Kick-off: compact linear actuator for the rental fleet

We are to design a single-axis linear actuator, motor-driven and closed against dust. The buyer rents out small automation kits for dispensing, screw driving and pick-and-place, and takes 1,500 units a year. Hirers change every few weeks, and few of them read instructions.

The axis lies flat and carries 15 kg over a working stroke of 280 mm at 500 mm/s. It must push with 170 N continuously and 505 N for short peaks, and return to a position within ±0.02 mm. At rest the table must bear moments of 145 N m in roll and 100 N m in pitch and yaw.

Hirers will drive it into the end of its travel at full speed, full load and peak thrust. It must carry on without repair.

Units come back covered in chips and dried adhesive. The running gear must stay covered wherever the table stands. A hirer must be able to bolt the unit down, fit a tool and grease it without opening that cover.

It must fit the buyer's cases: at most 650 mm long with its motor, 75 mm wide without the leads and 55 mm high. The limit on mass is 3 kg.

It must fit what the buyer already owns:
- Motor: 100 W, 220 V servo with absolute encoder and no brake; 0.32 N m rated, 0.95 N m peak, 3,000 rpm. Flange 40 mm square, pilot 30 mm, two M4 screws on a 46 mm circle, shaft 8 × 25 mm.
- Tool plates: four M4 screws on 53.5 × 52 mm, with two 3 mm dowels midway along the 52 mm sides.
- Base plates: M4 threads in two rows 58 mm apart, spaced at 32.5 mm.

We are a precision machining shop. Our grinder takes loose parts only; it can't reach inside a housing.

---

**What the hirer will do to it**

Three cases size the axis: steady work at 170 N and 500 mm/s, someone leaning on the tool (145 N m in roll, 100 N m in pitch or yaw), and a crash into the end at full speed. Load, slider and turning parts together act like about 20 kg at the table. Stopping that from 500 mm/s with rated thrust takes 20 × 0.5² / (2 × 170) = 15 mm. I therefore allow 325 mm between the stops, which leaves 22.5 mm beyond each end of the 280 mm stroke.

**The motor leaves one choice of lead**

A belt on a 20 mm pulley would give 0.32 / 0.010 = 32 N. It would need a reducer of more than 5:1, and its play would add to the belt's stretch in the repeatability.

A ball screw needs a lead of at least 10 mm to reach 500 mm/s at 3,000 rpm. With 10 mm and 85 % efficiency it gives 2π × 0.32 × 0.85 / 0.010 = 171 N, and 507 N at peak. A 5 mm lead halves the speed, and a 20 mm lead halves the thrust. So it is a rolled 12 × 10 screw, driven directly. Even with both ends taken as hinged, its 9.8 mm core first whirls near 5,700 rpm.

**Motor in line**

Folded back beside a 65 mm beam, the 40 mm motor would make the unit 105 mm wide. In line, the length is 7 mm of end plate, 468 of beam, 48 of motor housing and 64 of motor: 587 mm.

**The beam is the guide**

Two bought 12 mm rails with 27 mm carriages, either side of a 24 mm nut, take 78 mm before any wall is added. One such rail under the screw bears only about 40 N m in roll. I put the ball tracks in the beam's own walls instead, 41 mm apart, with the slider as the ball carriage.

Aluminium can't carry the balls, and we can't grind inside the beam. Each track is therefore a loose strip of 100Cr6, 8 × 3.5 mm, hardened, ground and then pressed with 0.03 mm into a milled seat. The gap is measured afterwards, and 3 mm balls are picked from grades 0.002 mm apart, for 0.001 mm of preload at each contact.

Each loaded row has 23 balls, touching at 45°. Roll gives 145 / 0.041 = 3,540 N a row, or about 220 N a ball if they share evenly. Pitch or yaw puts an estimated 280 N on the worst ball. I estimate that a ball bears 610 N at 4,200 MPa. The slider's grooves fall away by 0.02 mm over their last 8 mm, so that a ball takes up its load gradually.

**Bringing the balls round**

Each circuit holds 54 balls. Acetal caps turn them through a 4 mm radius into a polyethylene sleeve in the slider. A one-piece turn would be a closed tunnel that no core could leave, so each cap has a separate inner guide. Hollow dowels locate the caps and take the clamp of their screws, so the rubber seal behind each cap is squeezed by 0.4 mm and no more. A wire outside each row keeps the balls in when the slider is out of the beam.

**Holding the screw**

A matched pair of 8 × 22 × 7 angular contact bearings at the motor end takes thrust both ways. The far end floats in a 6 × 17 × 6 bearing, so the screw can grow with heat. A threaded ring clamps the pair's outer rings, and two spacers and a locknut clamp the inner ones. The locknut is M8 × 0.75 because its 7.19 mm core passes over the 7 mm coupling seat; an M8 × 1 nut, at 6.92 mm, would not.

The nut sits in a bore 0.2 mm larger than itself, so it finds the screw's line before its flange is tightened.

**A lid that lets the slider through**

A fixed lid leaves two slots open along the whole stroke. Bellows that open to six times their closed length stand 65 mm deep at each end. They would add about 60 mm, which uses up the room in the case, and their folds would collect chips and adhesive. A 0.1 mm stainless strip over the beam's mouth adds no such length. Magnetic tapes hold it down, two acetal ramps lift it 9 mm over the slider, and a roller at each end of the slider's cover lays it back. Its tightest bend, 40 mm in radius, stresses it to 0.05 / 40 × 193,000 = 240 MPa, which is low for hard-rolled 301: a third of its 1,275 MPa strength, a cautious fatigue limit, is 425 MPa.

The tool pads stand outside the strip and 1 mm above the cover. The base screws go down through shoulders beside the beam's neck, and a nipple on the slider's side feeds nut and balls. None of these needs the strip off.

**Running into the end**

A urethane ring round the screw at each end has a stiffness of about 450 N/mm. Motion brings 2.5 J and peak thrust 2.4 J; the ring takes them up in about 4.7 mm. Nothing else meets before 6 mm. The peak of 2.1 kN acts 23 mm up, above all four M3 screws of the end plate, and tips the plate about its foot. Each upper screw, 18.5 mm up, takes at most 2,100 × 23 / (2 × 18.5) = 1.3 kN. In A2-70, which the order must name, it yields at 5.03 × 450 = 2.3 kN.

**How the pieces are made**

The beam needs 700 m of one section a year, so it is extruded in 6063-T6, and only its base, ends, track seats and holes are machined. The slider is extruded in 6061-T6 in the same way. Housing and end plate are milled from 6061-T6. Caps, guides, ramps and cover are moulded, with draft and cores that leave straight. Flat steel pieces, seals and felts are laser cut, which needs no tools. Ball screw, bearings, coupling, locknut, balls, tapes and fasteners are bought.

**Leads**

No cable moves with the slider. The motor's two leads, 4 and 3 mm thick, leave its side and end in latching plugs. The absolute encoder makes a home switch unnecessary.

**Building and servicing it**

1. Press the tracks into beam and slider, measure the gap and pick the balls.
2. Fill the circuits one side at a time, add screw and nut, and slide this carriage into the beam.
3. Fit the housing with its bearings. Tighten the locknut with a socket through the motor's pilot, against a hex key in the screw's far end.
4. Run the slider to the motor end and tighten the nut's flange there through the open top.
5. Fit end plate, coupling and motor; the coupling's screws are reached through a window in the housing.
6. Screw on the ramps, lay the strip, clamp one end, fit the cover, run one stroke and clamp the other end.

For cleaning, the tool comes off first, then the cover with four screws and the strip with four more.

**Against the brief**

- Stroke: met, 325 mm between stops.
- Speed: met, 500 mm/s at 3,000 rpm.
- Payload of 15 kg: met; 150 N puts 150 / (46 × 0.71) = 4.6 N on each ball, which bears 610 N.
- Thrust: narrowly missed. The nut gives 171 N and 507 N, but the drag of seals, felts and strip comes off before the table. Motor and speed fix the lead, so I ask the buyer: may this drag, once measured, come off his 170 N and 505 N?
- Repeatability: to be tested. The order must first limit the nut's play, which counts in full when a position is approached from both sides.
- Static moments: met at the balls, which by estimate bear more than twice the load. The beam isn't shown to bear them: roll also pushes each wall outward with 3,540 N, 9.5 mm above the middle of the 4 mm floor. Over the slider's 70 mm alone this gives 6 × 3,540 × 9.5 / (70 × 4²) = 180 MPa, and 6063-T6 yields from 170 MPa. The floor must be thickened unless a fuller calculation clears it, and how far the walls spread is to be tested.
- Crash: 4.7 of 6 mm by calculation; repeated crashes are to be tested. The load slows at about 80 m/s². Centred 50 mm above the pads, it lies 75.5 mm above the screw and pitches the slider with 15 × 80 × 0.0755 = 91 N m, which the balls bear; a taller load adds to that, and from 58 mm up it passes the brief's 100 N m, so I ask the buyer how high his loads reach.
- Size: met as drawn, 587 × 65 × 48.5 mm of 650 × 75 × 55 mm, still without the brake.
- Mass: met by estimate, 2.7 of 3 kg, before brake and hose.
- Fit to motor, tool plates and base plates: met, with a 30 mm pilot, two M4 on 46 mm and an 8 mm hub; four M4 on 53.5 × 52 mm with two 3 mm holes midway; and base holes 58 mm apart, at multiples of 32.5 mm.
- Bolting down, tool change and greasing with the cover closed: met, with the slider run aside to reach the screws under it.
- Dust: covered from above everywhere, but how well it seals is to be tested. Where the strip is lifted, the ends of the slider's cover would be open from below beside the beam's neck, up to 6 mm wide. Four felts, 4 mm thick and glued into the cover's ends, lie on the beam and close these gaps, at the cost of some drag. Between them the slider's wings run 0.7 mm above the beam, and that gap stays open; a seal under the wings has to be worked out. A 2.5 mm vent leads into the coupling's room, next to the bearings, so a felt plug filters it.

I accept some other weak points. Picking balls by grade takes skilled time, and the tracks need a specially dressed grinding wheel. Outside the base screws only 0.55 mm of wall is left at the foot.

Two others I can't accept, and both needs are still missed. Without a brake the axis must not be stood upright, but some hirer will do it, and the load then runs down when the power goes. The screw needs a spring-applied brake that closes whenever the motor is off. The load of 15 kg and the slider of 0.4 kg pull with 151 N, which without friction turns the screw with 151 × 0.010 / 2π = 0.24 N m; a brake of 0.5 N m holds twice that. Its type, its place on the screw and its supply have to be worked out, and it must fit into the 63 mm and 0.3 kg still free. The motor's thin leads are the part that a careless hirer will damage first. One carries 220 V, so it must run in an earthed metal hose, anchored to the motor housing. The hose's size, its way past the plug, its anchor and its earth have to be worked out. The model below has neither brake nor hose, and it can't be released without them, nor before the beam's floor and the seal under the slider's wings are settled.

design.py (build123d, millimetres) builds the pieces and their assembly, and ends with product, the parts list, where each made piece names the folder of its shop programs. Its other words: bodies: what moves as one, the first standing still; joins: how the copies of a body hold; joints: a tree, each at 0 in the pose drawn; flexible: thin and springy; stops: copies that meet at the end of a range; couples: gears, screws, belts and cables; cables: drawn only; order: each copy with the way it comes from, and how far; show: about six seconds of the product at work; bends: pressed aside as the other moves; carries: the load of its use; yearly: how many are made in a year; spec: the ratings, loads, sizes and flows of such a product; drives: what moves each axis; tools: tool points with their payload; unit: two parts of one bought reducer or screw. Part 1 of 2:

FILE: design.py
"""Strip-sealed single-axis ball screw actuator with built-in raceways and an in-line servo motor.

x runs across the body, y along it toward the motor, z up from the mounting face.
"""
import math

from build123d import *


PITCH = {2: 0.4, 2.5: 0.45, 3: 0.5, 4: 0.7}  # ISO metric coarse
CLEARANCE = {2: 2.2, 2.5: 2.9, 3: 3.4, 4: 4.3}
LEAD_IN = 0.4
AXIS_Z = 23

# Body
BODY_L, BODY_W, BODY_H = 468, 65, 36.5
NECK_W, SHOULDER_Z, SHOULDER_R, ROOT_R, LEDGE_R = 50, 24, 2, 2.6, 1
FOOT_W, FOOT_Z, FOOT_STEP = 63.4, 6.5, 0.5
GROOVE_X, GROOVE_Z, GROOVE_D, GROOVE_MOUTH = 23.2, 33.5, 3, 2  # sensor groove
SEAT_W, SEAT_Z = 41.6, 36  # the strip's seat between the ledges
CHANNEL_W, FLOOR_Z, CEILING_Z, MOUTH_W, CHANNEL_CORNER = 42.4, 4, 31, 32.6, 2.8
TAPE_X, TAPE_W, TAPE_T, TAPE_SLOT_W, TAPE_SLOT_DEPTH = 18.8, 3, 1.5, 3.3, 1.7
MOUNT_X, MOUNT_FIRST, MOUNT_PITCH, MOUNT_COUNT = 29, 23, 65, 7
MOUNT_BORE, MOUNT_BORE_Z, MOUNT_OPENING = 7.5, 20.5, 5  # for ISO 4762 M4; each counterbore opens to the side
MOUNT_YS = [MOUNT_FIRST] + [MOUNT_FIRST + (k + 0.5) * MOUNT_PITCH for k in range(MOUNT_COUNT)]
END_THREAD, END_BORE, END_BORE_DEPTH = 8, 6, 3.2  # for ISO 4762 M3
DOWEL_D, DOWEL_L, DOWEL_DEPTH, DOWEL_PRESS, DOWEL_PLAY = 3, 10, 6, 0.03, 0.02  # ISO 2338, two in each end
DOWEL_SLOT, DOWEL_SOCKET = 0.6, DOWEL_L - DOWEL_DEPTH + 0.5  # one dowel centres, the other only clocks, in a slot

# Guide: at rest it bears 370 N m of roll and 240 of pitch or yaw (610 N a ball, 4200 MPa), against the rated 145 and 100
BALL_D, ROW_X, ROW_Z, TURN_R = 3, 20.5, 11.5, 4
ARCH_R, RACE_GAP = 1.6, 0.4  # ground gothic arch; from the balls' centre to each raceway's face
PRELOAD = 0.001  # at each contact; the balls come in grades 0.002 apart, and are picked to the measured gap
RELIEF_W, RELIEF_X = 1, 2.55  # the slit in the arch's bottom, where retainer and tongues run
ENTRY_D, ENTRY_END_D, ENTRY_L = 3.6, 2.8, 1.5  # the lead-in at each end of a groove
CROWN, CROWN_L = 0.02, 8  # the slider's grooves fall away toward their ends, so that a ball takes up its load gently
RACE_T, RACE_H = 3.5, 8
RACE_PRESS = 0.03  # each raceway is ground first, then pressed home in a milled square seat, not ground in a dovetail
BODY_RACE_L = BODY_L - 0.6  # clear of both end faces
ROW_BALLS, TURN_BALLS, BALL_PITCH = 23, 4, 3.04
WAY_D, SLEEVE_D, SLEEVE_BORE, SLEEVE_EDGE, SLEEVE_PORT_D = 3.3, 5, 5.05, 0.25, 1.5
TURN_X, RETURN_X = ROW_X - TURN_R, ROW_X - 2 * TURN_R
CAP_T, SEAL_T, SEAL_SQUEEZE, SEAL_LIP_D, SEAL_HOLE_D, SEAL_PLATE_T = 6.6, 2, 0.4, 3.3, 1.6, 0.8
CAP_SCREWS, CAP_THREAD = [(-2.1, -4.5), (-2.1, 4.5)], 8.5  # from the middle of the turn
CAP_DOWEL_D, CAP_DOWEL_BORE, CAP_DOWEL_L, CAP_DOWEL_EDGE = 3, 2.1, 10, 0.1  # hollow: it locates the cap and takes its screw's clamp
CAP_DOWEL_SEAT, CAP_DOWEL_HOLE = 3.01, 3.05  # in the slider; in cap and seal
SEAL_PLATE_Z = CAP_T + SEAL_T - SEAL_SQUEEZE
CAP_DOWEL_DEPTH = CAP_DOWEL_L - SEAL_PLATE_Z
CAP_CORES = [(1.4, -4.2), (1.4, 4.2)]
CAP_SIDE = [(1.6, 7), (4.1, 4.5)]
CAP_BACK = [(-6.8, 2), (-3.5, 7)]
SCOOP_D, TONGUE_W, TONGUE_FROM, TONGUE_TO = 2.8, 0.8, 1.3, 5.2  # the tongue's tip lies in the slit, out of the balls' reach
GUIDE_R, GUIDE_H, GUIDE_PLAY = 2.85, 4.2, 0.04
GATE_R, GATE_DEPTH = 1.2, 0.2  # room in the cap for the mark of the guide's gate
WIRE_D, WIRE_X, WIRE_TIP_X, WIRE_BEND_R, WIRE_PLAY = 0.6, 2, -1.2, 0.9, 0.1  # ball retainer, from the balls' centre line

# Slider
SLIDER_Y, SLIDER_L, TABLE_Z = 260, 70, 48.5
SLIDER_RACE_L, SLEEVE_L = SLIDER_L - 0.2, SLIDER_L - 0.4  # clear of the caps
PAD_X, PAD_W, PAD_L, PAD_PITCH = 26.75, 7.5, 13, 26
PAD_THREAD, PAD_DOWEL_DEPTH, COVER_THREAD, NIPPLE_THREAD = 8, 4.5, 5, 6
BLOCK_W, BLOCK_Z, BLOCK_TOP, WAIST_W, WING_Z, RIDGE_Z = 39.6, 4.8, 30, 31, 37.2, 45.5
DECK_Z, DECK_STEPS, DECK_R = 43, [(15, 41.5), (26, 39.6)], 5.5  # the floor under the strip
CORE_D, OIL_PAD_T, OIL_PAD_BORE, PAD_PLATE_T = 20, 6, 11.4, 3
NUT_SEAT_D, NUT_SEAT_DEPTH = 24.2, 37  # the nut finds the screw's line in it before its flange is tightened
GREASE_Y, GREASE_Z, GREASE_DEPTH = 6.5, 40.2, 25.5
GALLERY_D, GALLERY_W, BAY_D, BAY_X, BAY_Z = 32, 2.5, 22, -3, 29  # the grease ring round the nut, and its bay up to the grease way
NIPPLE_SEAT_D, NIPPLE_SINK = 8, 1
RAMP_W, RAMP_L, RAMP_PLAY, RAMP_HEEL_Z, RAMP_TIP_Z = 30, 42, 0.2, 38, 36.5  # the two ramps meet over the slider's middle
RAMP_HEAD_Z, RAMP_THREAD, SINK_D = 41.4, 5, 4.5  # the screws' heads lie below the strip's face

# Slider cover
COVER_W, COVER_MID_L, COVER_L, COVER_Z, COVER_TOP = 64.8, 75.4, 124, 37.5, 47.5
NOSE_ROOT_W, NOSE_TIP_W, NOSE_BOW, NOSE_CORNER_R, NOSE_EDGE_R = 63.4, 51.6, 1.8, 3, 1.5
NOSE_ROOT_Z, NOSE_TIP_Z, FIELD_W, FIELD_DROP = 46.5, 44.7, 38, 0.6
LABEL_L, LABEL_TOP, LABEL_DEPTH = 21, 43, 0.35
COVER_WALL, COVER_ROOF, DRAFT = 1.4, 1.5, 1
ROLLER_D, ROLLER_BORE, ROLLER_L, ROLLER_EDGE, ROLLER_PIN_D, ROLLER_PIN_L = 5, 2.7, 40, 0.3, 2.5, 45
WIPER_GAP = 2
WIPER_W, WIPER_T = 3, 2.5  # the felt is squeezed into the gap
NECK_FELT_X, NECK_FOOT_Y, FELT_T = 22.7, 54, 4  # beside the roller's pin, and beyond the rib that carries it

# Dust strip
STRIP_W = 41
STRIP_T, STRIP_ADJUST = 0.1, 1.2  # rolled hard, and so magnetic; its slack is set at the motor end
CREST_R, CREST_FLAT, DIP_R, STRIP_SLOPE = 130, 2, 40, 19  # its wave through the slider
CLAMP_L, CLAMP_T, CLAMP_X = 6.5, 1.2, 9.5
CLAMP_YS = (-3.5, BODY_L - 2)
CLAMP_SCREW_L, CLAMP_THREAD = 5, 4.4

# End plate
PLATE_T, NAME_W, NAME_H, NAME_Z, NAME_DEPTH, NOTCH_L = 7, 17.5, 6.5, 17.3, 0.5, 3.5
NAME_R = 1.1  # round corners of the name field
BOSS_W, BOSS_Z, PLATE_BOSS_L, PLATE_BORE_END = 31.8, 9, 16, -2
# Bumpers of 95 Shore A, 450 N/mm: a crash at full speed, payload and thrust takes 4.7 of the 6 that all else stays clear
BUMPER_D, BUMPER_BORE, BUMPER_L, BUMPER_SEAT, BUMPER_PRESS = 23, 17.5, 17, 3, 0.4
BUMPER_GROOVE_D, BUMPER_GROOVE_W = 24, 1.5  # the bumper swells into it behind a ring

# Motor housing, from the body's end
HOUSING_W, HOUSING_L, HOUSING_EDGE, FLANGE_T, SLOPE_Y = 40, 48, 2, 7, 1.5
VENT_D, VENT_Y, VENT_PLUG_PRESS = 2.5, 24, 0.2  # a felt plug filters it
BADGE_W, BADGE_L, BADGE_Y, BADGE_DEPTH = 19, 6, 30, 0.3
HOUSING_BOSS_L, WEB_D, ROOM_D, ROOM_Y, PILOT_DEPTH, RETAINER_THREAD_Y = 20, 16, 28, 6.5, 3, 1.5
WINDOW_Y, WINDOW_L, WINDOW_H, WINDOW_R, WINDOW_DEPTH = 24.5, 31, 20, 3, 11
LID_L, LID_H, LID_T, LID_SCREW_Z, LID_THREAD = 34, 34, 1, 13.5, 5

# Ball screw 12 x 10, C7, and its supports
SCREW_D, LEAD, NUT_D, NUT_L = 12, 10, 24, 36
TRACK_CIRCLE, TRACK_R, TRACK_FROM, TRACK_TURNS = 12.3, 1.25, 12, 43  # right-hand ball track
NUT_FLANGE_D, NUT_FLANGE_T, NUT_EAR_X, NUT_EAR_W, NUT_PORT_D = 26, 6, 16, 8, 2
FIXED = (8, 22, 7)  # 708A DB: bore, outside, width; the pair is ground to its preload when its rings are clamped flush
FLOATING, FLOATING_Y, FLOATING_PRESS = (6, 17, 6), 2, 0.005  # 606
SPACER_D, SPACER_BORE, SPACER_L, SPACER_EDGE = 11.5, 8.05, 7, 0.3
RETAINER_D, RETAINER_L, RETAINER_NOSE, RETAINER_NOSE_D = 24, 6.5, 3, 21.6  # M24 x 1; the nose keeps it off the tapped thread's end
RETAINER_BORE, RETAINER_RECESS, RETAINER_RECESS_DEPTH = 13, 18.4, 1
RETAINER_LOCK_Y, SET_SCREW_L = 4.5, 4
PIN_HOLE_D, PIN_HOLE_R, PIN_HOLE_DEPTH = 2.5, 9, 2.2  # for a pin spanner
LOCKNUT_AF, LOCKNUT_L = 14, 6.5  # hexagon, for a socket from the motor's side
LOCKNUT_PITCH = 0.75  # M8 fine, whose core passes over the coupling's seat
HOLD_KEY, HOLD_DEPTH = 3, 4  # a hex key in the screw's far end holds it against the locknut
COUPLING_D, HUB_L, JAW_L, SCREW_END_D, HUB_SCREW_Z, HUB_SCREW_X = 20, 8, 9, 7, 6.7, -3
FIXED_Y = BODY_L - 2 * FIXED[2]
LOCKNUT_Y = BODY_L + SPACER_L
COUPLING_Y = LOCKNUT_Y + LOCKNUT_L + 0.5

# Servo motor: 40 flange, pilot 30 h7, two holes on a circle of 46, shaft 8 x 25
MOTOR_W, MOTOR_L, MOTOR_FLANGE_T, ENCODER_L, STATOR_D = 40, 64, 5, 11, 38.6
PRY_X, PRY_W, PRY_L, PRY_DEPTH = 11, 3.5, 2, 1.5
PILOT_D, PILOT_L, BOLT_CIRCLE, SHAFT_D, SHAFT_L, MOTOR_THREAD = 30, 2.5, 46, 8, 25, 9
POWER_Y, ENCODER_Y, POWER_PLUG_X, ENCODER_PLUG_X = 23, 49, -57.5, -53
OUTLET_X, OUTLET_Y, OUTLET_L, OUTLET_H, GROMMET_X = -28, 33, 23, 16, -24
POWER_D, ENCODER_D, PLUG_L, TAIL_L = 4, 3, 15, 9
MOTOR_Y = BODY_L + HOUSING_L

# Travel between the bumpers, from the slider's place as drawn
BUMPER_YS = (PLATE_BOSS_L - BUMPER_SEAT, BODY_L - HOUSING_BOSS_L + BUMPER_SEAT - BUMPER_L)
TRAVEL = (BUMPER_YS[0] + BUMPER_L + PAD_PLATE_T + SLIDER_L / 2 - SLIDER_Y,
          BUMPER_YS[1] - NUT_FLANGE_T - SLIDER_L / 2 - SLIDER_Y)


def pairs(*points):
    """Each point and its mirror image in x."""
    return [(side * x, v) for x, v in points for side in (1, -1)]


# Hole patterns: (x, z) on end faces, (x, y) on top faces
PLATE_SCREWS = pairs((28.5, 18.5), (22.7, 3.8))
HOUSING_SCREWS = pairs((28.5, 18.5), (27.5, 8))
DOWELS = pairs((24, 22))
MOUNT_HOLES = pairs(*[(MOUNT_X, y) for y in MOUNT_YS])
LOAD_HOLES = pairs((PAD_X, -PAD_PITCH), (PAD_X, PAD_PITCH))
LOAD_DOWELS = pairs((PAD_X, 0))
COVER_SCREWS = pairs((PAD_X, -PAD_PITCH / 2), (PAD_X, PAD_PITCH / 2))
NUT_SCREWS = pairs((NUT_EAR_X, AXIS_Z))
RAMP_SCREWS = pairs((11.5, 29))
RAMP_HOLES = [(x, end * y) for end in (-1, 1) for x, y in RAMP_SCREWS]
TURN_SCREWS = pairs(*[(TURN_X + u, ROW_Z + v) for u, v in CAP_SCREWS])
RETURNS = pairs((RETURN_X, ROW_Z))
BOLT = BOLT_CIRCLE / 2 * math.sqrt(0.5)
MOTOR_SCREWS = [(-BOLT, AXIS_Z + BOLT), (BOLT, AXIS_Z - BOLT)]
LID_SCREWS = [(WINDOW_Y, AXIS_Z - LID_SCREW_Z), (WINDOW_Y, AXIS_Z + LID_SCREW_Z)]  # (y, z)

# The strip's wave: a crest over the slider, and a dip under each roller
SLOPE = math.radians(STRIP_SLOPE)
WAVE_RUN = CREST_FLAT / 2 + (CREST_R + DIP_R) * math.sin(SLOPE)
CREST_Z = SEAT_Z + (CREST_R + DIP_R) * (1 - math.cos(SLOPE))
ROLLER_REACH, ROLLER_ANGLE = DIP_R - STRIP_T - ROLLER_D / 2, math.radians(9)  # a roller stays 0.5 above the seated strip
ROLLER_Y = WAVE_RUN - ROLLER_REACH * math.sin(ROLLER_ANGLE)
ROLLER_Z = SEAT_Z + DIP_R - ROLLER_REACH * math.cos(ROLLER_ANGLE)
WIPER_Z = SEAT_Z + STRIP_T

# Each flank of the arch has its centre beyond the balls', so that they touch at 45 degrees
ARCH_SHIFT = (ARCH_R - BALL_D / 2 + PRELOAD) * math.sqrt(0.5)
WIRE_LEG_Y, WIRE_END_Y = SLIDER_L / 2 + CAP_T - WIRE_D / 2, SLIDER_L / 2 + SEAL_PLATE_Z + SEAL_PLATE_T + 0.4

ON_FLOOR = (Align.CENTER, Align.CENTER, Align.MIN)


def facing_end(y):
    """A section plane at y that looks toward the end plate; its sketches are in (x, z)."""
    return Plane.XZ.offset(-y)


def facing_motor(y):
    """A section plane at y that looks toward the motor; its sketches are in (-x, z)."""
    return Plane((0, y, 0), x_dir=(-1, 0, 0), z_dir=(0, 1, 0))


def symmetric(half):
    """The corners of the +x half, from the bottom up, completed by their mirror image."""
    return half + [(-c[0], *c[1:]) for c in reversed(half)]


def outline(corners):
    """A face from corners (u, v) or (u, v, radius)."""
    with BuildSketch() as face:
        Polygon(*[c[:2] for c in corners], align=None)
        for u, v, radius in (c for c in corners if len(c) == 3):
            fillet(face.vertices().sort_by_distance((u, v, 0))[0], radius)
    return face.sketch


def turned(profile):
    """A solid of revolution about z from (diameter, z) points."""
    with BuildPart() as part:
        with BuildSketch(Plane.XZ):
            Polygon(*[(d / 2, z) for d, z in profile], align=None)
        revolve(axis=Axis.Z)
    return part.part


def point_of(d):
    """The length of a 118 degree drill's point."""
    return d / 2 / math.tan(math.radians(59))


def drilled(d, depth):
    return turned([(0, 0), (0, -depth - point_of(d)), (d, -depth), (d, 0)])


def pilot_depth(size, depth):
    return depth + 1.5 * PITCH[size] + 0.05


def tapped(size, depth):
    """A blind thread with its tapping hole."""
    core, floor = size - PITCH[size], -pilot_depth(size, depth)
    return turned([(0, 0), (0, floor - point_of(core)), (core, floor), (core, -depth), (size, -depth), (size, 0)])


def reamed(d, depth):
    """A blind dowel hole, reamed from 0.2 under the dowel."""
    core, floor = DOWEL_D - 0.2, -depth - 0.5
    return turned([(0, 0), (0, floor - point_of(core)), (core, floor), (core, -depth), (d, -depth), (d, -0.3), (d + 0.6, 0)])


def dowel_sockets():
    """The round hole and the slot with which end plate and housing sit on the body's dowels."""
    with BuildPart() as sockets:
        with Locations(DOWELS):
            add(reamed(DOWEL_D + DOWEL_PLAY, DOWEL_SOCKET))
        with BuildSketch(), Locations(DOWELS[0]):
            SlotCenterToCenter(DOWEL_SLOT, DOWEL_D + DOWEL_PLAY)
        extrude(amount=-DOWEL_SOCKET)
    return sockets.part


def bored(d, depth, lead_in=LEAD_IN):
    """A flat-bottomed seat with a lead-in."""
    return turned([(0, 0), (0, -depth), (d, -depth), (d, -lead_in), (d + 2 * lead_in, 0)])


def bumper_seat():
    with BuildPart() as seat:
        add(bored(BUMPER_D, BUMPER_SEAT))
        with Locations((0, 0, -BUMPER_SEAT)):
            Cylinder(BUMPER_GROOVE_D / 2, BUMPER_GROOVE_W, align=ON_FLOOR)
    return seat.part


def counterbored(size, bore, bore_depth, depth):
    d = CLEARANCE[size]
    return turned([(0, 0), (0, -depth), (d, -depth), (d, -bore_depth), (bore, -bore_depth), (bore, 0)])


def ring(bore, outside, length, edge=0.0):
    with BuildPart() as part:
        Cylinder(outside / 2, length, align=ON_FLOOR)
        Hole(bore / 2)
        if edge:
            chamfer(part.edges().filter_by(GeomType.CIRCLE), edge)
    return part.part


def end_section(bottom=0.0, step=0.0):
    """The shouldered outline that body, end plate and housing flange share; the body's foot stands back by step."""
    foot = [(FOOT_W / 2, bottom)] + ([(BODY_W / 2 - step, FOOT_Z)] if step else [])
    return outline(symmetric([*foot, (BODY_W / 2, FOOT_Z), (BODY_W / 2, SHOULDER_Z, SHOULDER_R),
                              (NECK_W / 2, SHOULDER_Z, ROOT_R), (NECK_W / 2, BODY_H, LEDGE_R)]))


def boss_section():
    """The spigot with which end plate and housing enter the body."""
    return outline(symmetric([(BOSS_W / 2, BOSS_Z, 5), (BOSS_W / 2, SEAT_Z)]))


def raceway_seat(stock):
    """A raceway's seat about the balls' centre line, with its back toward +x; stock is what the mill takes off each face."""
    back, half = RACE_GAP + RACE_T - stock, (RACE_H - RACE_PRESS) / 2 - stock
    return outline([(0, -half), (back, -half), (back, half), (0, half)])


def body_section(stock=0.0):
    """The extruded profile; stock is what the mounting face and the raceways' seats are milled by."""
    with BuildSketch() as section:
        add(end_section(-stock, FOOT_STEP))
        channel = [(CHANNEL_W / 2 - CHANNEL_CORNER, FLOOR_Z, 1), (CHANNEL_W / 2, FLOOR_Z + CHANNEL_CORNER, 1),
                   (CHANNEL_W / 2, CEILING_Z, 2), (MOUTH_W / 2, CEILING_Z, 1), (MOUTH_W / 2, SEAT_Z),
                   (SEAT_W / 2, SEAT_Z), (SEAT_W / 2, BODY_H + 1)]
        add(outline(symmetric(channel)), mode=Mode.SUBTRACT)
        with Locations(pairs((TAPE_X, SEAT_Z))):
            Rectangle(TAPE_SLOT_W, 2 * TAPE_SLOT_DEPTH, mode=Mode.SUBTRACT)
        with Locations(pairs((GROOVE_X, GROOVE_Z))):
            Circle(GROOVE_D / 2, mode=Mode.SUBTRACT)
        with Locations(pairs((NECK_W / 2, GROOVE_Z))):
            Rectangle(NECK_W - 2 * GROOVE_X, GROOVE_MOUTH, mode=Mode.SUBTRACT)
        with Locations(Pos(ROW_X, ROW_Z), Pos(-ROW_X, ROW_Z) * Rot(Z=180)):
            add(raceway_seat(stock), mode=Mode.SUBTRACT)
    return section.sketch


def make_body():
    with BuildPart() as body:
        with BuildSketch(facing_motor(0)):
            add(body_section())
        extrude(amount=BODY_L)
        with Locations([(x, y, BODY_H) for x, y in MOUNT_HOLES]):
            add(counterbored(4, MOUNT_BORE, BODY_H - MOUNT_BORE_Z, BODY_H), mode=Mode.SUBTRACT)
        with BuildSketch(Plane.XY.offset(MOUNT_BORE_Z)), Locations(pairs(*[(BODY_W / 2, y) for y in MOUNT_YS])):
            Rectangle(BODY_W - 2 * MOUNT_X, MOUNT_OPENING)
        extrude(amount=SHOULDER_Z - MOUNT_BORE_Z, mode=Mode.SUBTRACT)
        for face, screws in ((facing_end(0), PLATE_SCREWS), (facing_motor(BODY_L), HOUSING_SCREWS)):
            with Locations(face):
                with Locations(screws):
                    add(tapped(3, END_THREAD), mode=Mode.SUBTRACT)
                with Locations(DOWELS):
                    add(reamed(DOWEL_D - DOWEL_PRESS, DOWEL_DEPTH), mode=Mode.SUBTRACT)
    return body.part


def gothic_arch():
    with BuildSketch() as groove:
        with Locations((-ARCH_SHIFT, -ARCH_SHIFT)):
            Circle(ARCH_R)
        with Locations((-ARCH_SHIFT, ARCH_SHIFT)):
            Circle(ARCH_R, mode=Mode.INTERSECT)
    return groove.sketch


def raceway(length, crowned):
    """A hardened strip along y; the balls' centre line is the y axis."""
    half = length / 2
    stations = [(-half, CROWN), (CROWN_L - half, 0), (half - CROWN_L, 0), (half, CROWN)] if crowned else [(-half, 0), (half, 0)]
    with BuildPart() as strip:
        with BuildSketch(Plane.XZ) as section:
            with Locations((RACE_GAP, 0)):
                Rectangle(RACE_T, RACE_H, align=(Align.MIN, Align.CENTER))
            chamfer(section.vertices().group_by(Axis.X)[-1], LEAD_IN)
            Rectangle(2 * RELIEF_X, RELIEF_W, mode=Mode.SUBTRACT)
        extrude(amount=half, both=True)
        for y, fall in stations:
            with BuildSketch(facing_end(y)), Locations((fall, 0)):
                add(gothic_arch())
        loft(ruled=True, mode=Mode.SUBTRACT)
        with Locations(facing_motor(-half), facing_end(half)):
            Cone(ENTRY_D / 2, ENTRY_END_D / 2, ENTRY_L, align=ON_FLOOR, mode=Mode.SUBTRACT)
    return strip.part


def make_body_raceway():
    return raceway(BODY_RACE_L, crowned=False)


def make_slider_raceway():
    return raceway(SLIDER_RACE_L, crowned=True)


def make_magnetic_tape():
    with BuildPart() as tape:
        Box(TAPE_W, BODY_RACE_L, TAPE_T, align=ON_FLOOR)
    return tape.part


def make_end_plate():
    with BuildPart() as plate:
        with BuildSketch(facing_end(0)):
            add(end_section())
            with Locations((0, BODY_H)):
                Rectangle(SEAT_W, 2 * (BODY_H - SEAT_Z), mode=Mode.SUBTRACT)
        extrude(amount=PLATE_T)
        with BuildSketch(facing_motor(0)):
            add(boss_section())
        extrude(amount=PLATE_BOSS_L)
        with BuildSketch(facing_end(0)):
            with Locations(pairs((NECK_W / 2, GROOVE_Z))):
                SlotCenterToCenter(NECK_W - 2 * GROOVE_X, GROOVE_MOUTH + 0.4)
        extrude(amount=NOTCH_L, mode=Mode.SUBTRACT)
        with BuildSketch(facing_end(-PLATE_T)):
            with Locations((0, NAME_Z)):
                RectangleRounded(NAME_W, NAME_H, NAME_R)
        extrude(amount=-NAME_DEPTH, mode=Mode.SUBTRACT)
        with Locations(facing_motor(PLATE_BOSS_L)), Locations((0, AXIS_Z)):
            add(bumper_seat(), mode=Mode.SUBTRACT)
            with Locations((0, 0, -BUMPER_SEAT)):
                add(bored(FLOATING[1], PLATE_BOSS_L - BUMPER_SEAT - PLATE_BORE_END), mode=Mode.SUBTRACT)
        with Locations(facing_end(-PLATE_T)), Locations(PLATE_SCREWS):
            add(counterbored(3, END_BORE, END_BORE_DEPTH, PLATE_T), mode=Mode.SUBTRACT)
        with Locations(facing_motor(0)):
            add(dowel_sockets(), mode=Mode.SUBTRACT)
        with Locations([(x, y, SEAT_Z) for x, y in pairs((CLAMP_X, CLAMP_YS[0]))]):
            add(tapped(2.5, CLAMP_THREAD), mode=Mode.SUBTRACT)
    return plate.part


def box_section():
    half = HOUSING_W / 2
    return outline(symmetric([(half - HOUSING_EDGE, AXIS_Z - half), (half, AXIS_Z - half + HOUSING_EDGE),
                              (half, AXIS_Z + half - HOUSING_EDGE), (half - HOUSING_EDGE, AXIS_Z + half)]))


def make_motor_housing():
    top, far_side = AXIS_Z + HOUSING_W / 2, Plane.YZ.offset(-HOUSING_W / 2)
    with BuildPart() as housing:
        with BuildSketch(facing_motor(0)):
            add(box_section())
        extrude(amount=HOUSING_L)
        with BuildSketch(Plane.YZ):
            Polygon((0, BODY_H), (SLOPE_Y, BODY_H), (SLOPE_Y + top - BODY_H, top), (0, top), align=None)
        extrude(amount=HOUSING_W, both=True, mode=Mode.SUBTRACT)
        with BuildSketch(facing_motor(0)):
            add(end_section(AXIS_Z - HOUSING_W / 2))
        extrude(amount=FLANGE_T)
        with Locations((0, 0, SEAT_Z)):
            Box(BODY_W, 2 * SLOPE_Y, 1, align=ON_FLOOR, mode=Mode.SUBTRACT)
        with BuildSketch(facing_end(0)):
            add(boss_section())
        extrude(amount=HOUSING_BOSS_L)
        # Motor pilot, coupling room, retainer thread and bearing seat, all from the motor's side
        steps = [(PILOT_D + 2 * LEAD_IN, HOUSING_L), (PILOT_D, HOUSING_L - LEAD_IN), (PILOT_D, HOUSING_L - PILOT_DEPTH),
                 (ROOM_D, HOUSING_L - PILOT_DEPTH), (ROOM_D, ROOM_Y), (RETAINER_D, ROOM_Y), (RETAINER_D, RETAINER_THREAD_Y),
                 (RETAINER_D - 1, RETAINER_THREAD_Y), (RETAINER_D - 1, 0), (FIXED[1] + 2 * LEAD_IN, 0), (FIXED[1], -LEAD_IN),
                 (FIXED[1], FIXED_Y - BODY_L), (WEB_D, FIXED_Y - BODY_L), (WEB_D, -HOUSING_BOSS_L),
                 (0, -HOUSING_BOSS_L), (0, HOUSING_L)]
        with Locations(facing_motor(0)), Locations((0, AXIS_Z)):
            add(turned(steps[::-1]), mode=Mode.SUBTRACT)
        with Locations(facing_end(-HOUSING_BOSS_L)), Locations((0, AXIS_Z)):
            add(bumper_seat(), mode=Mode.SUBTRACT)
        with Locations((0, RETAINER_LOCK_Y, AXIS_Z - HOUSING_W / 2)):  # for the retainer's set screw
            Cylinder(3 / 2, HOUSING_W / 2, align=ON_FLOOR, mode=Mode.SUBTRACT)
        with Locations([to_motor(HOUSING_L, x, z) for x, z in MOTOR_SCREWS]):
            add(tapped(4, MOTOR_THREAD), mode=Mode.SUBTRACT)
        with Locations(facing_motor(FLANGE_T)):
            with Locations(HOUSING_SCREWS):
                add(counterbored(3, END_BORE, END_BORE_DEPTH, FLANGE_T), mode=Mode.SUBTRACT)
        with Locations(facing_end(0)):
            add(dowel_sockets(), mode=Mode.SUBTRACT)
        with BuildSketch(Plane.XY.offset(top)), Locations((0, BADGE_Y)):
            RectangleRounded(BADGE_W, BADGE_L, NAME_R)
        extrude(amount=-BADGE_DEPTH, mode=Mode.SUBTRACT)
        with Locations([(x, y, SEAT_Z) for x, y in pairs((CLAMP_X, CLAMP_YS[1] - BODY_L))]):
            add(tapped(2.5, CLAMP_THREAD), mode=Mode.SUBTRACT)
        # Window to the coupling, and its lid's recess
        with BuildSketch(far_side):
            with Locations((WINDOW_Y, AXIS_Z)):
                RectangleRounded(WINDOW_L, WINDOW_H, WINDOW_R)
        extrude(amount=WINDOW_DEPTH, mode=Mode.SUBTRACT)
        with BuildSketch(far_side):
            with Locations((WINDOW_Y, AXIS_Z)):
                RectangleRounded(LID_L + 0.4, LID_H + 0.4, WINDOW_R)
        extrude(amount=LID_T, mode=Mode.SUBTRACT)
        with Locations([Pos(LID_T - HOUSING_W / 2, y, z) * Rot(Y=-90) for y, z in LID_SCREWS]):
            add(tapped(2.5, LID_THREAD), mode=Mode.SUBTRACT)
        with Locations(Pos(HOUSING_W / 2, VENT_Y, AXIS_Z) * Rot(Y=90)):
            add(drilled(VENT_D, HOUSING_W / 4), mode=Mode.SUBTRACT)
    return housing.part


def make_coupling_lid():
    with BuildPart() as lid:
        with BuildSketch():
            RectangleRounded(LID_H, LID_L, WINDOW_R)
            with Locations(pairs((LID_SCREW_Z, 0))):
                Circle(CLEARANCE[2.5] / 2, mode=Mode.SUBTRACT)
        extrude(amount=LID_T)
    return lid.part


def make_vent_plug():
    with BuildPart() as plug:
        Cylinder((VENT_D + VENT_PLUG_PRESS) / 2, FELT_T, align=ON_FLOOR)
    return plug.part


def make_bumper():
    return ring(BUMPER_BORE, BUMPER_D + BUMPER_PRESS, BUMPER_L)


def make_bearing_retainer():
    with BuildPart() as retainer:
        add(turned([(RETAINER_RECESS, 0), (RETAINER_NOSE_D - 0.6, 0), (RETAINER_NOSE_D, 0.3), (RETAINER_NOSE_D, RETAINER_NOSE),
                    (RETAINER_D - 1.2, RETAINER_NOSE), (RETAINER_D, RETAINER_NOSE + 0.6), (RETAINER_D, RETAINER_L - 0.3),
                    (RETAINER_D - 0.6, RETAINER_L), (RETAINER_BORE, RETAINER_L),
                    (RETAINER_BORE, RETAINER_RECESS_DEPTH), (RETAINER_RECESS, RETAINER_RECESS_DEPTH)]))
        with Locations((0, 0, RETAINER_L)), PolarLocations(PIN_HOLE_R, 4):
            add(drilled(PIN_HOLE_D, PIN_HOLE_DEPTH), mode=Mode.SUBTRACT)
    return retainer.part


def make_spacer():
    return ring(SPACER_BORE, SPACER_D, SPACER_L, SPACER_EDGE)


def make_dust_strip():
    """The flat strip as it lies, sprung over the slider; the origin is under the slider's middle."""
    start, end = CLAMP_YS[0] - CLAMP_L / 2 - SLIDER_Y, CLAMP_YS[1] + CLAMP_L / 2 - STRIP_ADJUST - SLIDER_Y
    with BuildPart() as strip:
        with BuildSketch(Plane.YZ):
            with BuildLine():
                for lift in (0, STRIP_T):
                    radius = CREST_R + lift
                    for side, tail in ((-1, start), (1, end)):
                        top, foot = (side * CREST_FLAT / 2, CREST_Z + lift), (side * WAVE_RUN, SEAT_Z + lift)
                        bend = (top[0] + side * radius * math.sin(SLOPE), top[1] - radius * (1 - math.cos(SLOPE)))
                        TangentArc(top, bend, tangent=(side, 0))
                        TangentArc(foot, bend, tangent=(-side, 0))
                        Line(foot, (tail, foot[1]))
                    Line(*pairs((CREST_FLAT / 2, CREST_Z + lift)))
                for y in (start, end):
                    Line((y, SEAT_Z), (y, SEAT_Z + STRIP_T))
            make_face()
        extrude(amount=STRIP_W / 2, both=True)
        with BuildSketch(Plane.XY.offset(SEAT_Z)):
            with Locations(pairs((CLAMP_X, CLAMP_YS[0] - SLIDER_Y))):
                Circle(CLEARANCE[2.5] / 2)
            with Locations(pairs((CLAMP_X, end))):
                SlotCenterToCenter(CLAMP_L, CLEARANCE[2.5], rotation=90)
        extrude(amount=STRIP_T, mode=Mode.SUBTRACT)
    return strip.part


def make_strip_clamp():
    with BuildPart() as clamp:
        with BuildSketch():
            RectangleRounded(STRIP_W, CLAMP_L, 1)
            with Locations(pairs((CLAMP_X, 0))):
                Circle(CLEARANCE[2.5] / 2, mode=Mode.SUBTRACT)
        extrude(amount=CLAMP_T)
    return clamp.part


def slider_section(stock=0.0):
    """The extruded profile; stock is what the pads and the raceways' seats are milled by."""
    inner, outer, top = PAD_X - PAD_W / 2, PAD_X + PAD_W / 2, TABLE_Z + stock
    with BuildSketch() as section:
        add(outline(symmetric([(BLOCK_W / 2 - 1.4, BLOCK_Z), (BLOCK_W / 2, BLOCK_Z + 1.4), (BLOCK_W / 2, BLOCK_TOP, 1.5),
                               (WAIST_W / 2, BLOCK_TOP, 1), (WAIST_W / 2, WING_Z, 1), (outer, WING_Z, 0.5),
                               (outer, top), (inner, top), (inner, DECK_Z)])))
        with Locations((0, AXIS_Z)):
            Circle(CORE_D / 2, mode=Mode.SUBTRACT)
        with Locations(Pos(-ROW_X, ROW_Z), Pos(ROW_X, ROW_Z) * Rot(Z=180)):
            add(raceway_seat(stock), mode=Mode.SUBTRACT)
    return section.sketch


def make_slider():
    half, side = SLIDER_L / 2, PAD_X + PAD_W / 2
    with BuildPart() as slider:
        with BuildSketch(Plane.XZ):
            add(slider_section())
        extrude(amount=half, both=True)
        # The ridges come down between the pads, and the deck in steps under the strip
        with BuildSketch(Plane.XY.offset(RIDGE_Z)):
            Rectangle(2 * side, SLIDER_L)
            with Locations(LOAD_HOLES + LOAD_DOWELS):
                Rectangle(PAD_W, PAD_L, mode=Mode.SUBTRACT)
        extrude(amount=TABLE_Z - RIDGE_Z, mode=Mode.SUBTRACT)
        for y, z in DECK_STEPS:
            with BuildSketch(Plane.XY.offset(z)):
                with Locations((0, y + half), (0, -y - half)):
                    RectangleRounded(2 * PAD_X - PAD_W, SLIDER_L, DECK_R)
            extrude(amount=DECK_Z - z, mode=Mode.SUBTRACT)
        with Locations(Plane.XY.offset(TABLE_Z)):
            with Locations(LOAD_HOLES):
                add(tapped(4, PAD_THREAD), mode=Mode.SUBTRACT)
            with Locations(LOAD_DOWELS):
                add(reamed(DOWEL_D, PAD_DOWEL_DEPTH), mode=Mode.SUBTRACT)
        with Locations(Plane.XY.offset(RIDGE_Z)), Locations(COVER_SCREWS):
            add(tapped(2, COVER_THREAD), mode=Mode.SUBTRACT)
        with Locations(Plane.XY.offset(DECK_STEPS[-1][1])), Locations(RAMP_HOLES):
            add(tapped(2, RAMP_THREAD), mode=Mode.SUBTRACT)
        for face, seat in ((facing_motor(half), NUT_SEAT_DEPTH), (facing_end(-half), OIL_PAD_T)):
            with Locations(face):
                with Locations((0, AXIS_Z)):
                    add(bored(NUT_SEAT_D, seat), mode=Mode.SUBTRACT)
                with Locations(NUT_SCREWS):
                    add(tapped(3, END_THREAD), mode=Mode.SUBTRACT)
                with Locations(TURN_SCREWS):
                    add(tapped(2, CAP_THREAD), mode=Mode.SUBTRACT)
                    add(bored(CAP_DOWEL_SEAT, CAP_DOWEL_DEPTH, 0.2), mode=Mode.SUBTRACT)
        with Locations(facing_end(0)), Locations(RETURNS):
            Hole(SLEEVE_BORE / 2)
        # Grease comes in from the far side and runs round the nut, to the nut's port and into both return sleeves
        with Locations(Pos(-side, GREASE_Y, GREASE_Z) * Rot(Y=-90)):
            Hole(NIPPLE_SEAT_D / 2, NIPPLE_SINK)
            add(tapped(4, NIPPLE_SINK + NIPPLE_THREAD), mode=Mode.SUBTRACT)
            add(drilled(4 - PITCH[4], GREASE_DEPTH), mode=Mode.SUBTRACT)
        with BuildSketch(facing_end(GREASE_Y)):
            with Locations((0, AXIS_Z)):
                Circle(GALLERY_D / 2)
            with Locations((BAY_X, BAY_Z)):
                Circle(BAY_D / 2)
        extrude(amount=GALLERY_W / 2, both=True, mode=Mode.SUBTRACT)
    return slider.part


def make_return_sleeve():
    """However it is turned, one of its four grease ports faces the slider's ring."""
    with BuildPart() as sleeve:
        add(ring(WAY_D, SLEEVE_D, SLEEVE_L, SLEEVE_EDGE))
        with Locations((0, 0, SLEEVE_L / 2 + GREASE_Y)), Locations(Rot(X=90), Rot(Y=90)):
            Hole(SLEEVE_PORT_D / 2)
    return sleeve.part


def make_cap_dowel():
    return ring(CAP_DOWEL_BORE, CAP_DOWEL_D, CAP_DOWEL_L, CAP_DOWEL_EDGE)


def make_ball_retainer():
    """A wire outside the loaded row; its ends cross the caps' backs and stand in the seal plates."""
    corners = [(WIRE_TIP_X, WIRE_END_Y), (WIRE_TIP_X, WIRE_LEG_Y), (WIRE_X, WIRE_LEG_Y)]
    with BuildPart() as wire:
        with BuildLine() as path:
            FilletPolyline(*corners, *[(x, -y) for x, y in reversed(corners)], radius=WIRE_BEND_R)
        with BuildSketch(facing_end(WIRE_END_Y)), Locations((WIRE_TIP_X, 0)):
            Circle(WIRE_D / 2)
        sweep(path=path.wire())
    return wire.part


def cap_section(inset=0.0):
    """A cap's outline about the middle of its turn; +x is toward the body's raceway."""
    upper = [(x - inset, y - inset, 0.6) for x, y in CAP_SIDE[::-1]] + [(x + inset, y - inset, 0.6) for x, y in CAP_BACK[::-1]]
    return outline(upper + [(x, -y, r) for x, y, r in reversed(upper)])


def ball_turn():
    """The half ring that the balls sweep."""
    with BuildPart() as way:
        with BuildSketch():
            with Locations((TURN_R, 0)):
                Circle(WAY_D / 2)
        revolve(axis=Axis((0, 0, 0), (0, -1, 0)), revolution_arc=180)
    return way.part


def cap_block():
    """The cap before it is hollowed: its scoop fills the body's groove, and its tongue the slit up to the retainer."""
    with BuildPart() as block:
        with BuildSketch():
            add(cap_section())
        with BuildSketch(Plane.XY.offset(CAP_T)):
            add(cap_section(CAP_T * math.tan(math.radians(DRAFT))))
        loft()
        with BuildSketch(), Locations((TURN_R, 0)):
            Circle(SCOOP_D / 2)
        extrude(amount=CAP_T, taper=DRAFT)
        with BuildSketch(Plane.XY.offset(TONGUE_FROM)), Locations((TURN_R, 0)):
            Rectangle(WIRE_X - WIRE_D / 2, TONGUE_W, align=(Align.MIN, Align.CENTER))
        extrude(amount=TONGUE_TO - TONGUE_FROM, taper=DRAFT)
    return block.part


def wire_slot():
    """The retainer's bed in the cap's back."""
    with BuildPart() as slot:
        with Locations((TURN_R + WIRE_TIP_X - WIRE_D / 2, 0, CAP_T)):
            Box(WIRE_X - WIRE_TIP_X + WIRE_D / 2, WIRE_D + WIRE_PLAY, WIRE_D + WIRE_PLAY / 2, align=(Align.MIN, Align.CENTER, Align.MAX))
    return slot.part


def make_turnaround_cap():
    """The turn's outer wall runs on through scoop and tongue, and picks each ball up on its curve."""
    with BuildPart() as cap:
        add(cap_block())
        add(ball_turn(), mode=Mode.SUBTRACT)
        add(wire_slot(), mode=Mode.SUBTRACT)
        Cylinder(TURN_R - 0.1, WAY_D - 0.02, rotation=(90, 0, 0), mode=Mode.SUBTRACT)
        Cylinder(GUIDE_R + GUIDE_PLAY, GUIDE_H + 2 * GUIDE_PLAY, rotation=(90, 0, 0), mode=Mode.SUBTRACT)
        Cylinder(GATE_R, GUIDE_H + 2 * GATE_DEPTH, rotation=(90, 0, 0), mode=Mode.SUBTRACT)
        with Locations(CAP_SCREWS):
            Hole(CAP_DOWEL_HOLE / 2)
        with Locations(CAP_CORES):
            Cone(1.1, 1, CAP_T - 1.5, align=ON_FLOOR, mode=Mode.SUBTRACT)
    return cap.part


def make_return_guide():
    with BuildPart() as guide:
        with BuildSketch():
            Rectangle(GUIDE_R, GUIDE_H, align=(Align.MIN, Align.CENTER))
            with Locations((TURN_R, 0)):
                Circle(WAY_D / 2, mode=Mode.SUBTRACT)
        revolve(axis=Axis((0, 0, 0), (0, -1, 0)), revolution_arc=180)
    return guide.part


def make_end_seal():
    with BuildPart() as seal:
        with BuildSketch():
            add(cap_section(0.1))
            with Locations((TURN_R, 0)):  # the lip wipes the body's groove
                Circle(SEAL_LIP_D / 2)
            with Locations(CAP_SCREWS):
                Circle(CAP_DOWEL_HOLE / 2, mode=Mode.SUBTRACT)
            with Locations((TURN_R + WIRE_TIP_X + WIRE_D / 2, 0)):  # clear of the retainer's bend
                Circle(SEAL_HOLE_D / 2, mode=Mode.SUBTRACT)
        extrude(amount=SEAL_T)
    return seal.part


def make_seal_plate():
    with BuildPart() as plate:
        with BuildSketch():
            add(cap_section(0.1))
            with Locations(CAP_SCREWS):
                Circle(CLEARANCE[2] / 2, mode=Mode.SUBTRACT)
            with Locations((TURN_R + WIRE_TIP_X, 0)):
                Circle(WIRE_D / 2 + WIRE_PLAY, mode=Mode.SUBTRACT)
        extrude(amount=SEAL_PLATE_T)
    return plate.part


def flange_section(bore):
    """The two-eared outline of the nut's flange and of the pad plate."""
    with BuildSketch() as flange:
        Circle(NUT_FLANGE_D / 2)
        SlotCenterToCenter(2 * NUT_EAR_X, NUT_EAR_W)
        fillet([v for v in flange.vertices() if abs(v.X) < NUT_FLANGE_D / 2 and abs(v.Y) > 1], 1)
        Circle(bore / 2, mode=Mode.SUBTRACT)
        with Locations(pairs((NUT_EAR_X, 0))):
            Circle(CLEARANCE[3] / 2, mode=Mode.SUBTRACT)
    return flange.sketch


def make_pad_plate():
    with BuildPart() as plate:
        extrude(flange_section(SCREW_D + 1), amount=PAD_PLATE_T)
    return plate.part


def make_oil_pad():
    with BuildPart() as pad:
        with BuildSketch():
            Circle(NUT_SEAT_D / 2)
            Circle(OIL_PAD_BORE / 2, mode=Mode.SUBTRACT)
            split(bisect_by=Plane.YZ.offset(0.25))
        extrude(amount=OIL_PAD_T)
    return pad.part


def ramp_block():
    """The ramp's drafted outline under the curve of the strip; the origin is under the slider's middle."""
    with BuildPart() as block:
        with BuildSketch(Plane.XY.offset(RAMP_TIP_Z)), Locations((0, RAMP_PLAY)):
            Rectangle(RAMP_W, RAMP_L - RAMP_PLAY, align=(Align.CENTER, Align.MIN))
        extrude(amount=TABLE_Z - RAMP_TIP_Z, taper=DRAFT)
        with Locations((0, CREST_FLAT / 2, CREST_Z - CREST_R)):
            Cylinder(CREST_R, 2 * RAMP_W, rotation=(0, 90, 0), mode=Mode.INTERSECT)
    return block.part


def ramp_underside():
    """What lies under the ramp: the deck's steps, and the room over the nut's flange."""
    risers = [y + RAMP_PLAY for y, _ in DECK_STEPS] + [SLIDER_L / 2 + RAMP_PLAY]
    treads = [DECK_Z, *[z for _, z in DECK_STEPS], RAMP_HEEL_Z]
    stairs = [(y, z) for k, y in enumerate(risers) for z in treads[k:k + 2]]
    with BuildPart() as under:
        with BuildSketch(Plane.YZ):
            Polygon((0, RAMP_TIP_Z), (0, DECK_Z), *stairs, (RAMP_L, RAMP_TIP_Z), align=None)
        extrude(amount=RAMP_W, both=True)
    return under.part


def make_strip_ramp():
    """It carries the strip from the roller to the crest, and keeps it off the slider's metal."""
    with BuildPart() as ramp:
        add(ramp_block())
        add(ramp_underside(), mode=Mode.SUBTRACT)
        with Locations([(x, y, RAMP_HEAD_Z) for x, y in RAMP_SCREWS]):
            CounterSinkHole(CLEARANCE[2] / 2, SINK_D / 2, RAMP_HEAD_Z - RAMP_TIP_Z, 90)
    return ramp.part


def make_roller():
    return ring(ROLLER_BORE, ROLLER_D, ROLLER_L, ROLLER_EDGE)


def nose_plan(inset):
    """A nose seen from above, from inside the cover's middle part to the tip."""
    root, tip = NOSE_ROOT_W / 2 - inset, NOSE_TIP_W / 2 - inset
    back, front = COVER_MID_L / 2 - 4, COVER_L / 2 - inset
    with BuildSketch() as plan:
        with BuildLine():
            Polyline((-tip, front - NOSE_BOW), (-root, COVER_MID_L / 2 - 0.5), (-root, back), (root, back),
                     (root, COVER_MID_L / 2 - 0.5), (tip, front - NOSE_BOW))
            ThreePointArc((tip, front - NOSE_BOW), (0, front), (-tip, front - NOSE_BOW))
        make_face()
        fillet(plan.vertices().group_by(Axis.Y)[-1], NOSE_CORNER_R - inset)
    return plan.sketch


def nose_top(root_z, tip_z):
    fall = math.atan2(root_z - tip_z, (COVER_L - COVER_MID_L) / 2)
    return Plane((0, COVER_MID_L / 2, root_z), x_dir=(1, 0, 0), z_dir=(0, math.sin(fall), math.cos(fall)))


def nose(inset, drop):
    """A drafted nose under its sloping top: the outside, or with inset and drop the room in it."""
    with BuildPart() as part:
        for z in (COVER_Z, COVER_TOP):
            with BuildSketch(Plane.XY.offset(z)):
                add(nose_plan(inset + (z - COVER_Z) * math.tan(math.radians(DRAFT))))
        loft()
        split(bisect_by=nose_top(NOSE_ROOT_Z - drop, NOSE_TIP_Z - drop), keep=Keep.BOTTOM)
        if not inset:
            top = part.faces().sort_by(Axis.Z)[-1]
            fillet([e for e in top.edges() if e.center().Y > COVER_MID_L / 2], NOSE_EDGE_R)
            with BuildSketch(nose_top(NOSE_ROOT_Z - 0.1, NOSE_TIP_Z - FIELD_DROP)):
                Rectangle(FIELD_W, COVER_L)
            extrude(amount=2, taper=-5 * DRAFT, mode=Mode.SUBTRACT)
    return part.part


def arch(width, centre_z):
    """A slot that opens downward from the cover's rim, with a round top."""
    flare = (centre_z - COVER_Z) * math.tan(math.radians(2 * DRAFT))
    with BuildSketch() as slot:
        with BuildLine():
            Polyline((-width / 2, centre_z), (-width / 2 - flare, COVER_Z), (width / 2 + flare, COVER_Z), (width / 2, centre_z))
            ThreePointArc((width / 2, centre_z), (0, centre_z + width / 2), (-width / 2, centre_z))
        make_face()
    return slot.sketch


def cover_hollow():
    """All that opens downward in the cover: its room, the pad windows, and the slots for rollers, strip and nipple."""
    with BuildPart() as hollow:
        with BuildSketch(Plane.XY.offset(COVER_Z)):
            Rectangle(COVER_W - 2 * COVER_WALL, COVER_MID_L - 2 * COVER_WALL)
        extrude(amount=COVER_TOP - COVER_ROOF - COVER_Z, taper=DRAFT)
        with PolarLocations(0, 2):
            add(nose(COVER_WALL, COVER_ROOF + FIELD_DROP / 2))
        with BuildSketch(Plane.XY.offset(COVER_Z)):  # ribs that carry the rollers
            with Locations(pairs(*[(ROLLER_L / 2 + 0.9, side * ROLLER_Y) for side in (1, -1)])):
                Rectangle(1, 6)
        extrude(amount=NOSE_ROOT_Z - COVER_Z, taper=-DRAFT, mode=Mode.SUBTRACT)
        with Locations([(math.copysign(PAD_X + 1, x), y, RIDGE_Z) for x, y in COVER_SCREWS]):  # seats of the screws
            Box(PAD_W + 1, 6, COVER_ROOF, align=ON_FLOOR, mode=Mode.SUBTRACT)
        with BuildSketch(Plane.XY.offset(COVER_TOP - COVER_ROOF)):
            with Locations(LOAD_HOLES + LOAD_DOWELS):
                Rectangle(PAD_W + 0.6, PAD_L + 0.5)
        extrude(amount=COVER_ROOF)
        with Locations([(0, side * (COVER_L / 2 - 2), COVER_Z) for side in (1, -1)]):
            Box(STRIP_W - 0.6, 6, WIPER_Z + WIPER_GAP - COVER_Z, align=ON_FLOOR)
        with BuildSketch(Plane.YZ):
            with Locations(pairs((ROLLER_Y, 0))):
                add(arch(ROLLER_PIN_D + 0.2, ROLLER_Z - 0.05))
        extrude(amount=ROLLER_PIN_L / 2, both=True)
        with BuildSketch(Plane.YZ.offset(-COVER_W / 2 - 1)):
            with Locations((GREASE_Y, 0)):
                add(arch(6.4, GREASE_Z))
        extrude(amount=2 * COVER_WALL + 1)
    return hollow.part

def make_slider_cover():
    with BuildPart() as cover:
        with BuildSketch(Plane.XY.offset(COVER_Z)):
            Rectangle(COVER_W, COVER_MID_L)
        extrude(amount=COVER_TOP - COVER_Z, taper=DRAFT)
        fillet(cover.edges().group_by(Axis.Z)[-1].filter_by(Axis.Y), 0.6)
        with PolarLocations(0, 2):
            add(nose(0, 0))
        add(cover_hollow(), mode=Mode.SUBTRACT)
        with Locations((COVER_W / 2, 0, COVER_Z)):
            Box(2 * LABEL_DEPTH, LABEL_L, LABEL_TOP - COVER_Z, align=ON_FLOOR, mode=Mode.SUBTRACT)
        with Locations([(x, y, COVER_TOP) for x, y in COVER_SCREWS]):
            CounterSinkHole(CLEARANCE[2] / 2, SINK_D / 2, COVER_TOP - RIDGE_Z, 90)
    return cover.part


def make_wiper():
    """A felt band along the bow of the nose."""
    bow_r = (NOSE_TIP_W / 2) ** 2 / (2 * NOSE_BOW) + NOSE_BOW / 2
    with BuildPart() as wiper:
        with BuildSketch():
            with Locations((0, -bow_r)):
                Circle(bow_r)
                Circle(bow_r - WIPER_W, mode=Mode.SUBTRACT)
            Rectangle(STRIP_W - 1, 4 * WIPER_W, mode=Mode.INTERSECT)
        extrude(amount=WIPER_T)
    return wiper.part


def make_neck_felt():
    """It lies on the body's ledge and closes the nose from below; the origin is under the slider's middle."""
    start, foot_x = SLIDER_L / 2 + 0.1, STRIP_W / 2 + 0.2
    with BuildPart() as felt:
        with BuildSketch():
            add(nose_plan(COVER_WALL))
            Polygon((NECK_FELT_X, start), (COVER_W / 2, start), (COVER_W / 2, COVER_L / 2), (foot_x, COVER_L / 2),
                    (foot_x, NECK_FOOT_Y), (NECK_FELT_X, NECK_FOOT_Y), align=None, mode=Mode.INTERSECT)
        extrude(amount=FELT_T)
    return felt.part


# Bought parts


def make_ball_screw():
    """Along z from the body's near end; the floating journal is k5, the clamped one h5, the clip groove to DIN 6799."""
    small, large, shoulder = FLOATING[0] + FLOATING_PRESS, FIXED[0], FIXED_Y - SPACER_L
    seat, end = FLOATING_Y + FLOATING[2], COUPLING_Y + HUB_L
    with BuildPart() as one_turn:
        with BuildLine() as path:
            Helix(LEAD, LEAD, TRACK_CIRCLE / 2)
        with BuildSketch(Plane.XZ):
            with Locations((TRACK_CIRCLE / 2, 0)):
                Circle(TRACK_R)
        sweep(path=path.wire(), is_frenet=True)
    with BuildPart() as screw:
        add(turned([(0, -0.5), (small - 0.6, -0.5), (small, -0.2), (small, FLOATING_Y - 0.75), (5, FLOATING_Y - 0.75),
                    (5, FLOATING_Y), (small, FLOATING_Y), (small, seat), (SCREW_D - 3, seat), (SCREW_D, seat + 1.5),
                    (SCREW_D, shoulder - 0.5), (SCREW_D - 1, shoulder), (large, shoulder), (large, COUPLING_Y - 0.5),
                    (SCREW_END_D, COUPLING_Y), (SCREW_END_D, end - 0.4), (SCREW_END_D - 0.8, end), (0, end)]))
        with Locations([Pos(Z=TRACK_FROM + k * LEAD) * Rot(Z=45) for k in range(TRACK_TURNS)]):
            add(one_turn.part, mode=Mode.SUBTRACT)
        with BuildSketch(Plane.XY.offset(-0.5)):
            RegularPolygon(HOLD_KEY / 2, 6, major_radius=False)
        extrude(amount=HOLD_DEPTH, mode=Mode.SUBTRACT)
    return screw.part


def make_ball_nut():
    with BuildPart() as nut:
        extrude(flange_section(SCREW_D + 0.06), amount=NUT_FLANGE_T)
        with Locations((0, 0, -NUT_L)):
            Cylinder(NUT_D / 2, NUT_L, align=ON_FLOOR)
        chamfer(nut.edges().sort_by(Axis.Z)[0], 0.5)
        Hole(SCREW_D / 2 + 0.03)
        with Locations(Pos(0, NUT_D / 2, GREASE_Y - SLIDER_L / 2) * Rot(X=-90)):  # grease port
            Hole(NUT_PORT_D / 2, NUT_D / 2)
    return nut.part


def bearing_ring(sizes, outer):
    bore, outside, width = sizes
    land = bore + 0.28 * (outside - bore)
    if not outer:
        return ring(bore, land, width, 0.2)
    shield = outside - 0.28 * (outside - bore)
    return turned([(shield, 0), (outside - 0.6, 0), (outside, 0.3), (outside, width - 0.3), (outside - 0.6, width), (shield, width),
                   (shield, width - 0.3), (land + 0.06, width - 0.3), (land + 0.06, 0.3), (shield, 0.3)])


def make_locknut():
    with BuildPart() as nut:
        with BuildSketch():
            RegularPolygon(LOCKNUT_AF / 2, 6, major_radius=False, rotation=30)
            Circle(FIXED[0] / 2, mode=Mode.SUBTRACT)
        extrude(amount=LOCKNUT_L)
        with Locations(Pos(LOCKNUT_AF / 2, 0, LOCKNUT_L / 2 + 0.5) * Rot(Y=90)):
            Hole(1.5, LOCKNUT_AF / 2)
    return nut.part


def jaws(start, count, inner):
    """Sectors of 45 degrees, evenly round the coupling."""
    with BuildSketch() as sectors:
        with PolarLocations(0, count, start_angle=start):
            Polygon((0, 0), *[(COUPLING_D, side * COUPLING_D * math.tan(math.pi / 8)) for side in (-1, 1)], align=None)
        Circle(COUPLING_D / 2, mode=Mode.INTERSECT)
        Circle(inner / 2, mode=Mode.SUBTRACT)
    return sectors.sketch


def coupling_hub(bore, way):
    """A slit clamping hub on z = 0 to HUB_L; way says to which side its jaws point."""
    with BuildPart() as hub:
        add(ring(bore, COUPLING_D, HUB_L, 0.3))
        with BuildSketch(Plane.XY.offset(HUB_L / 2 + way * (HUB_L / 2 - 0.5))):
            add(jaws(45 * way, 2, 12.4))
        extrude(amount=way * (JAW_L - 0.5))
        Box(1, COUPLING_D / 2, HUB_L, align=(Align.CENTER, Align.MIN, Align.MIN), mode=Mode.SUBTRACT)
        with Locations(Pos(-HUB_SCREW_X, HUB_SCREW_Z, HUB_L / 2) * Rot(Y=90)):
            add(turned([(0, 8), (0, -12), (2.5, -12), (2.5, HUB_SCREW_X), (2.9, HUB_SCREW_X), (2.9, 0), (4.8, 0), (4.8, 8)]), mode=Mode.SUBTRACT)
    return hub.part


def make_spider():
    with BuildPart() as spider:
        with BuildSketch():
            Circle(6)
            add(jaws(0, 4, 10))
            Circle(SHAFT_D / 2 + 0.3, mode=Mode.SUBTRACT)
        extrude(amount=JAW_L)
    return spider.part


def motor_section(flat, edge):
    """The motor's square with its four recessed corners."""
    half = MOTOR_W / 2
    corner = [(half, flat, edge), (flat, flat, 3.5), (flat, half, edge)]
    return outline(symmetric([(x, -y, r) for x, y, r in reversed(corner)] + corner))


def make_servo_motor():
    """The flange face lies on y = 0 and the shaft on the y axis."""
    with BuildPart() as motor:
        with BuildSketch(facing_end(MOTOR_FLANGE_T)):
            RectangleRounded(MOTOR_W, MOTOR_W, 2.5)
            with Locations([(x, z - AXIS_Z) for x, z in MOTOR_SCREWS]):
                Circle(CLEARANCE[4] / 2, mode=Mode.SUBTRACT)
        extrude(amount=MOTOR_FLANGE_T)
        with BuildSketch(Plane.XZ):  # notches to lever the flange off its seat
            with PolarLocations(0, 4), Locations((PRY_X, MOTOR_W / 2)):
                Rectangle(PRY_W, 2 * PRY_DEPTH)
        extrude(amount=-PRY_L, mode=Mode.SUBTRACT)
        with BuildSketch(facing_motor(MOTOR_FLANGE_T)):
            add(motor_section(11.4, 2))
            Circle(STATOR_D / 2)
        extrude(amount=MOTOR_L - ENCODER_L - MOTOR_FLANGE_T)
        with BuildSketch(facing_motor(MOTOR_L - ENCODER_L)):
            add(motor_section(12.5, 0.8))
        extrude(amount=ENCODER_L)
        with BuildSketch(facing_end(0)):
            Circle(PILOT_D / 2 - 0.01)
        extrude(amount=PILOT_L)
        with BuildSketch(Plane.YZ.offset(-MOTOR_W / 2)):  # outlets of the two leads
            with Locations((OUTLET_Y + OUTLET_L / 2, 0)):
                RectangleRounded(OUTLET_L, OUTLET_H, 1.5)
        extrude(amount=OUTLET_X + MOTOR_W / 2, taper=5)
        with BuildSketch(Plane.YZ.offset(-MOTOR_W / 2)):
            with Locations((POWER_Y, 0)):
                Circle(POWER_D)
        extrude(amount=GROMMET_X + MOTOR_W / 2, taper=15)
        with Locations(facing_motor(0)):
            add(rotor(0.03, 0.5), mode=Mode.SUBTRACT)
    return motor.part
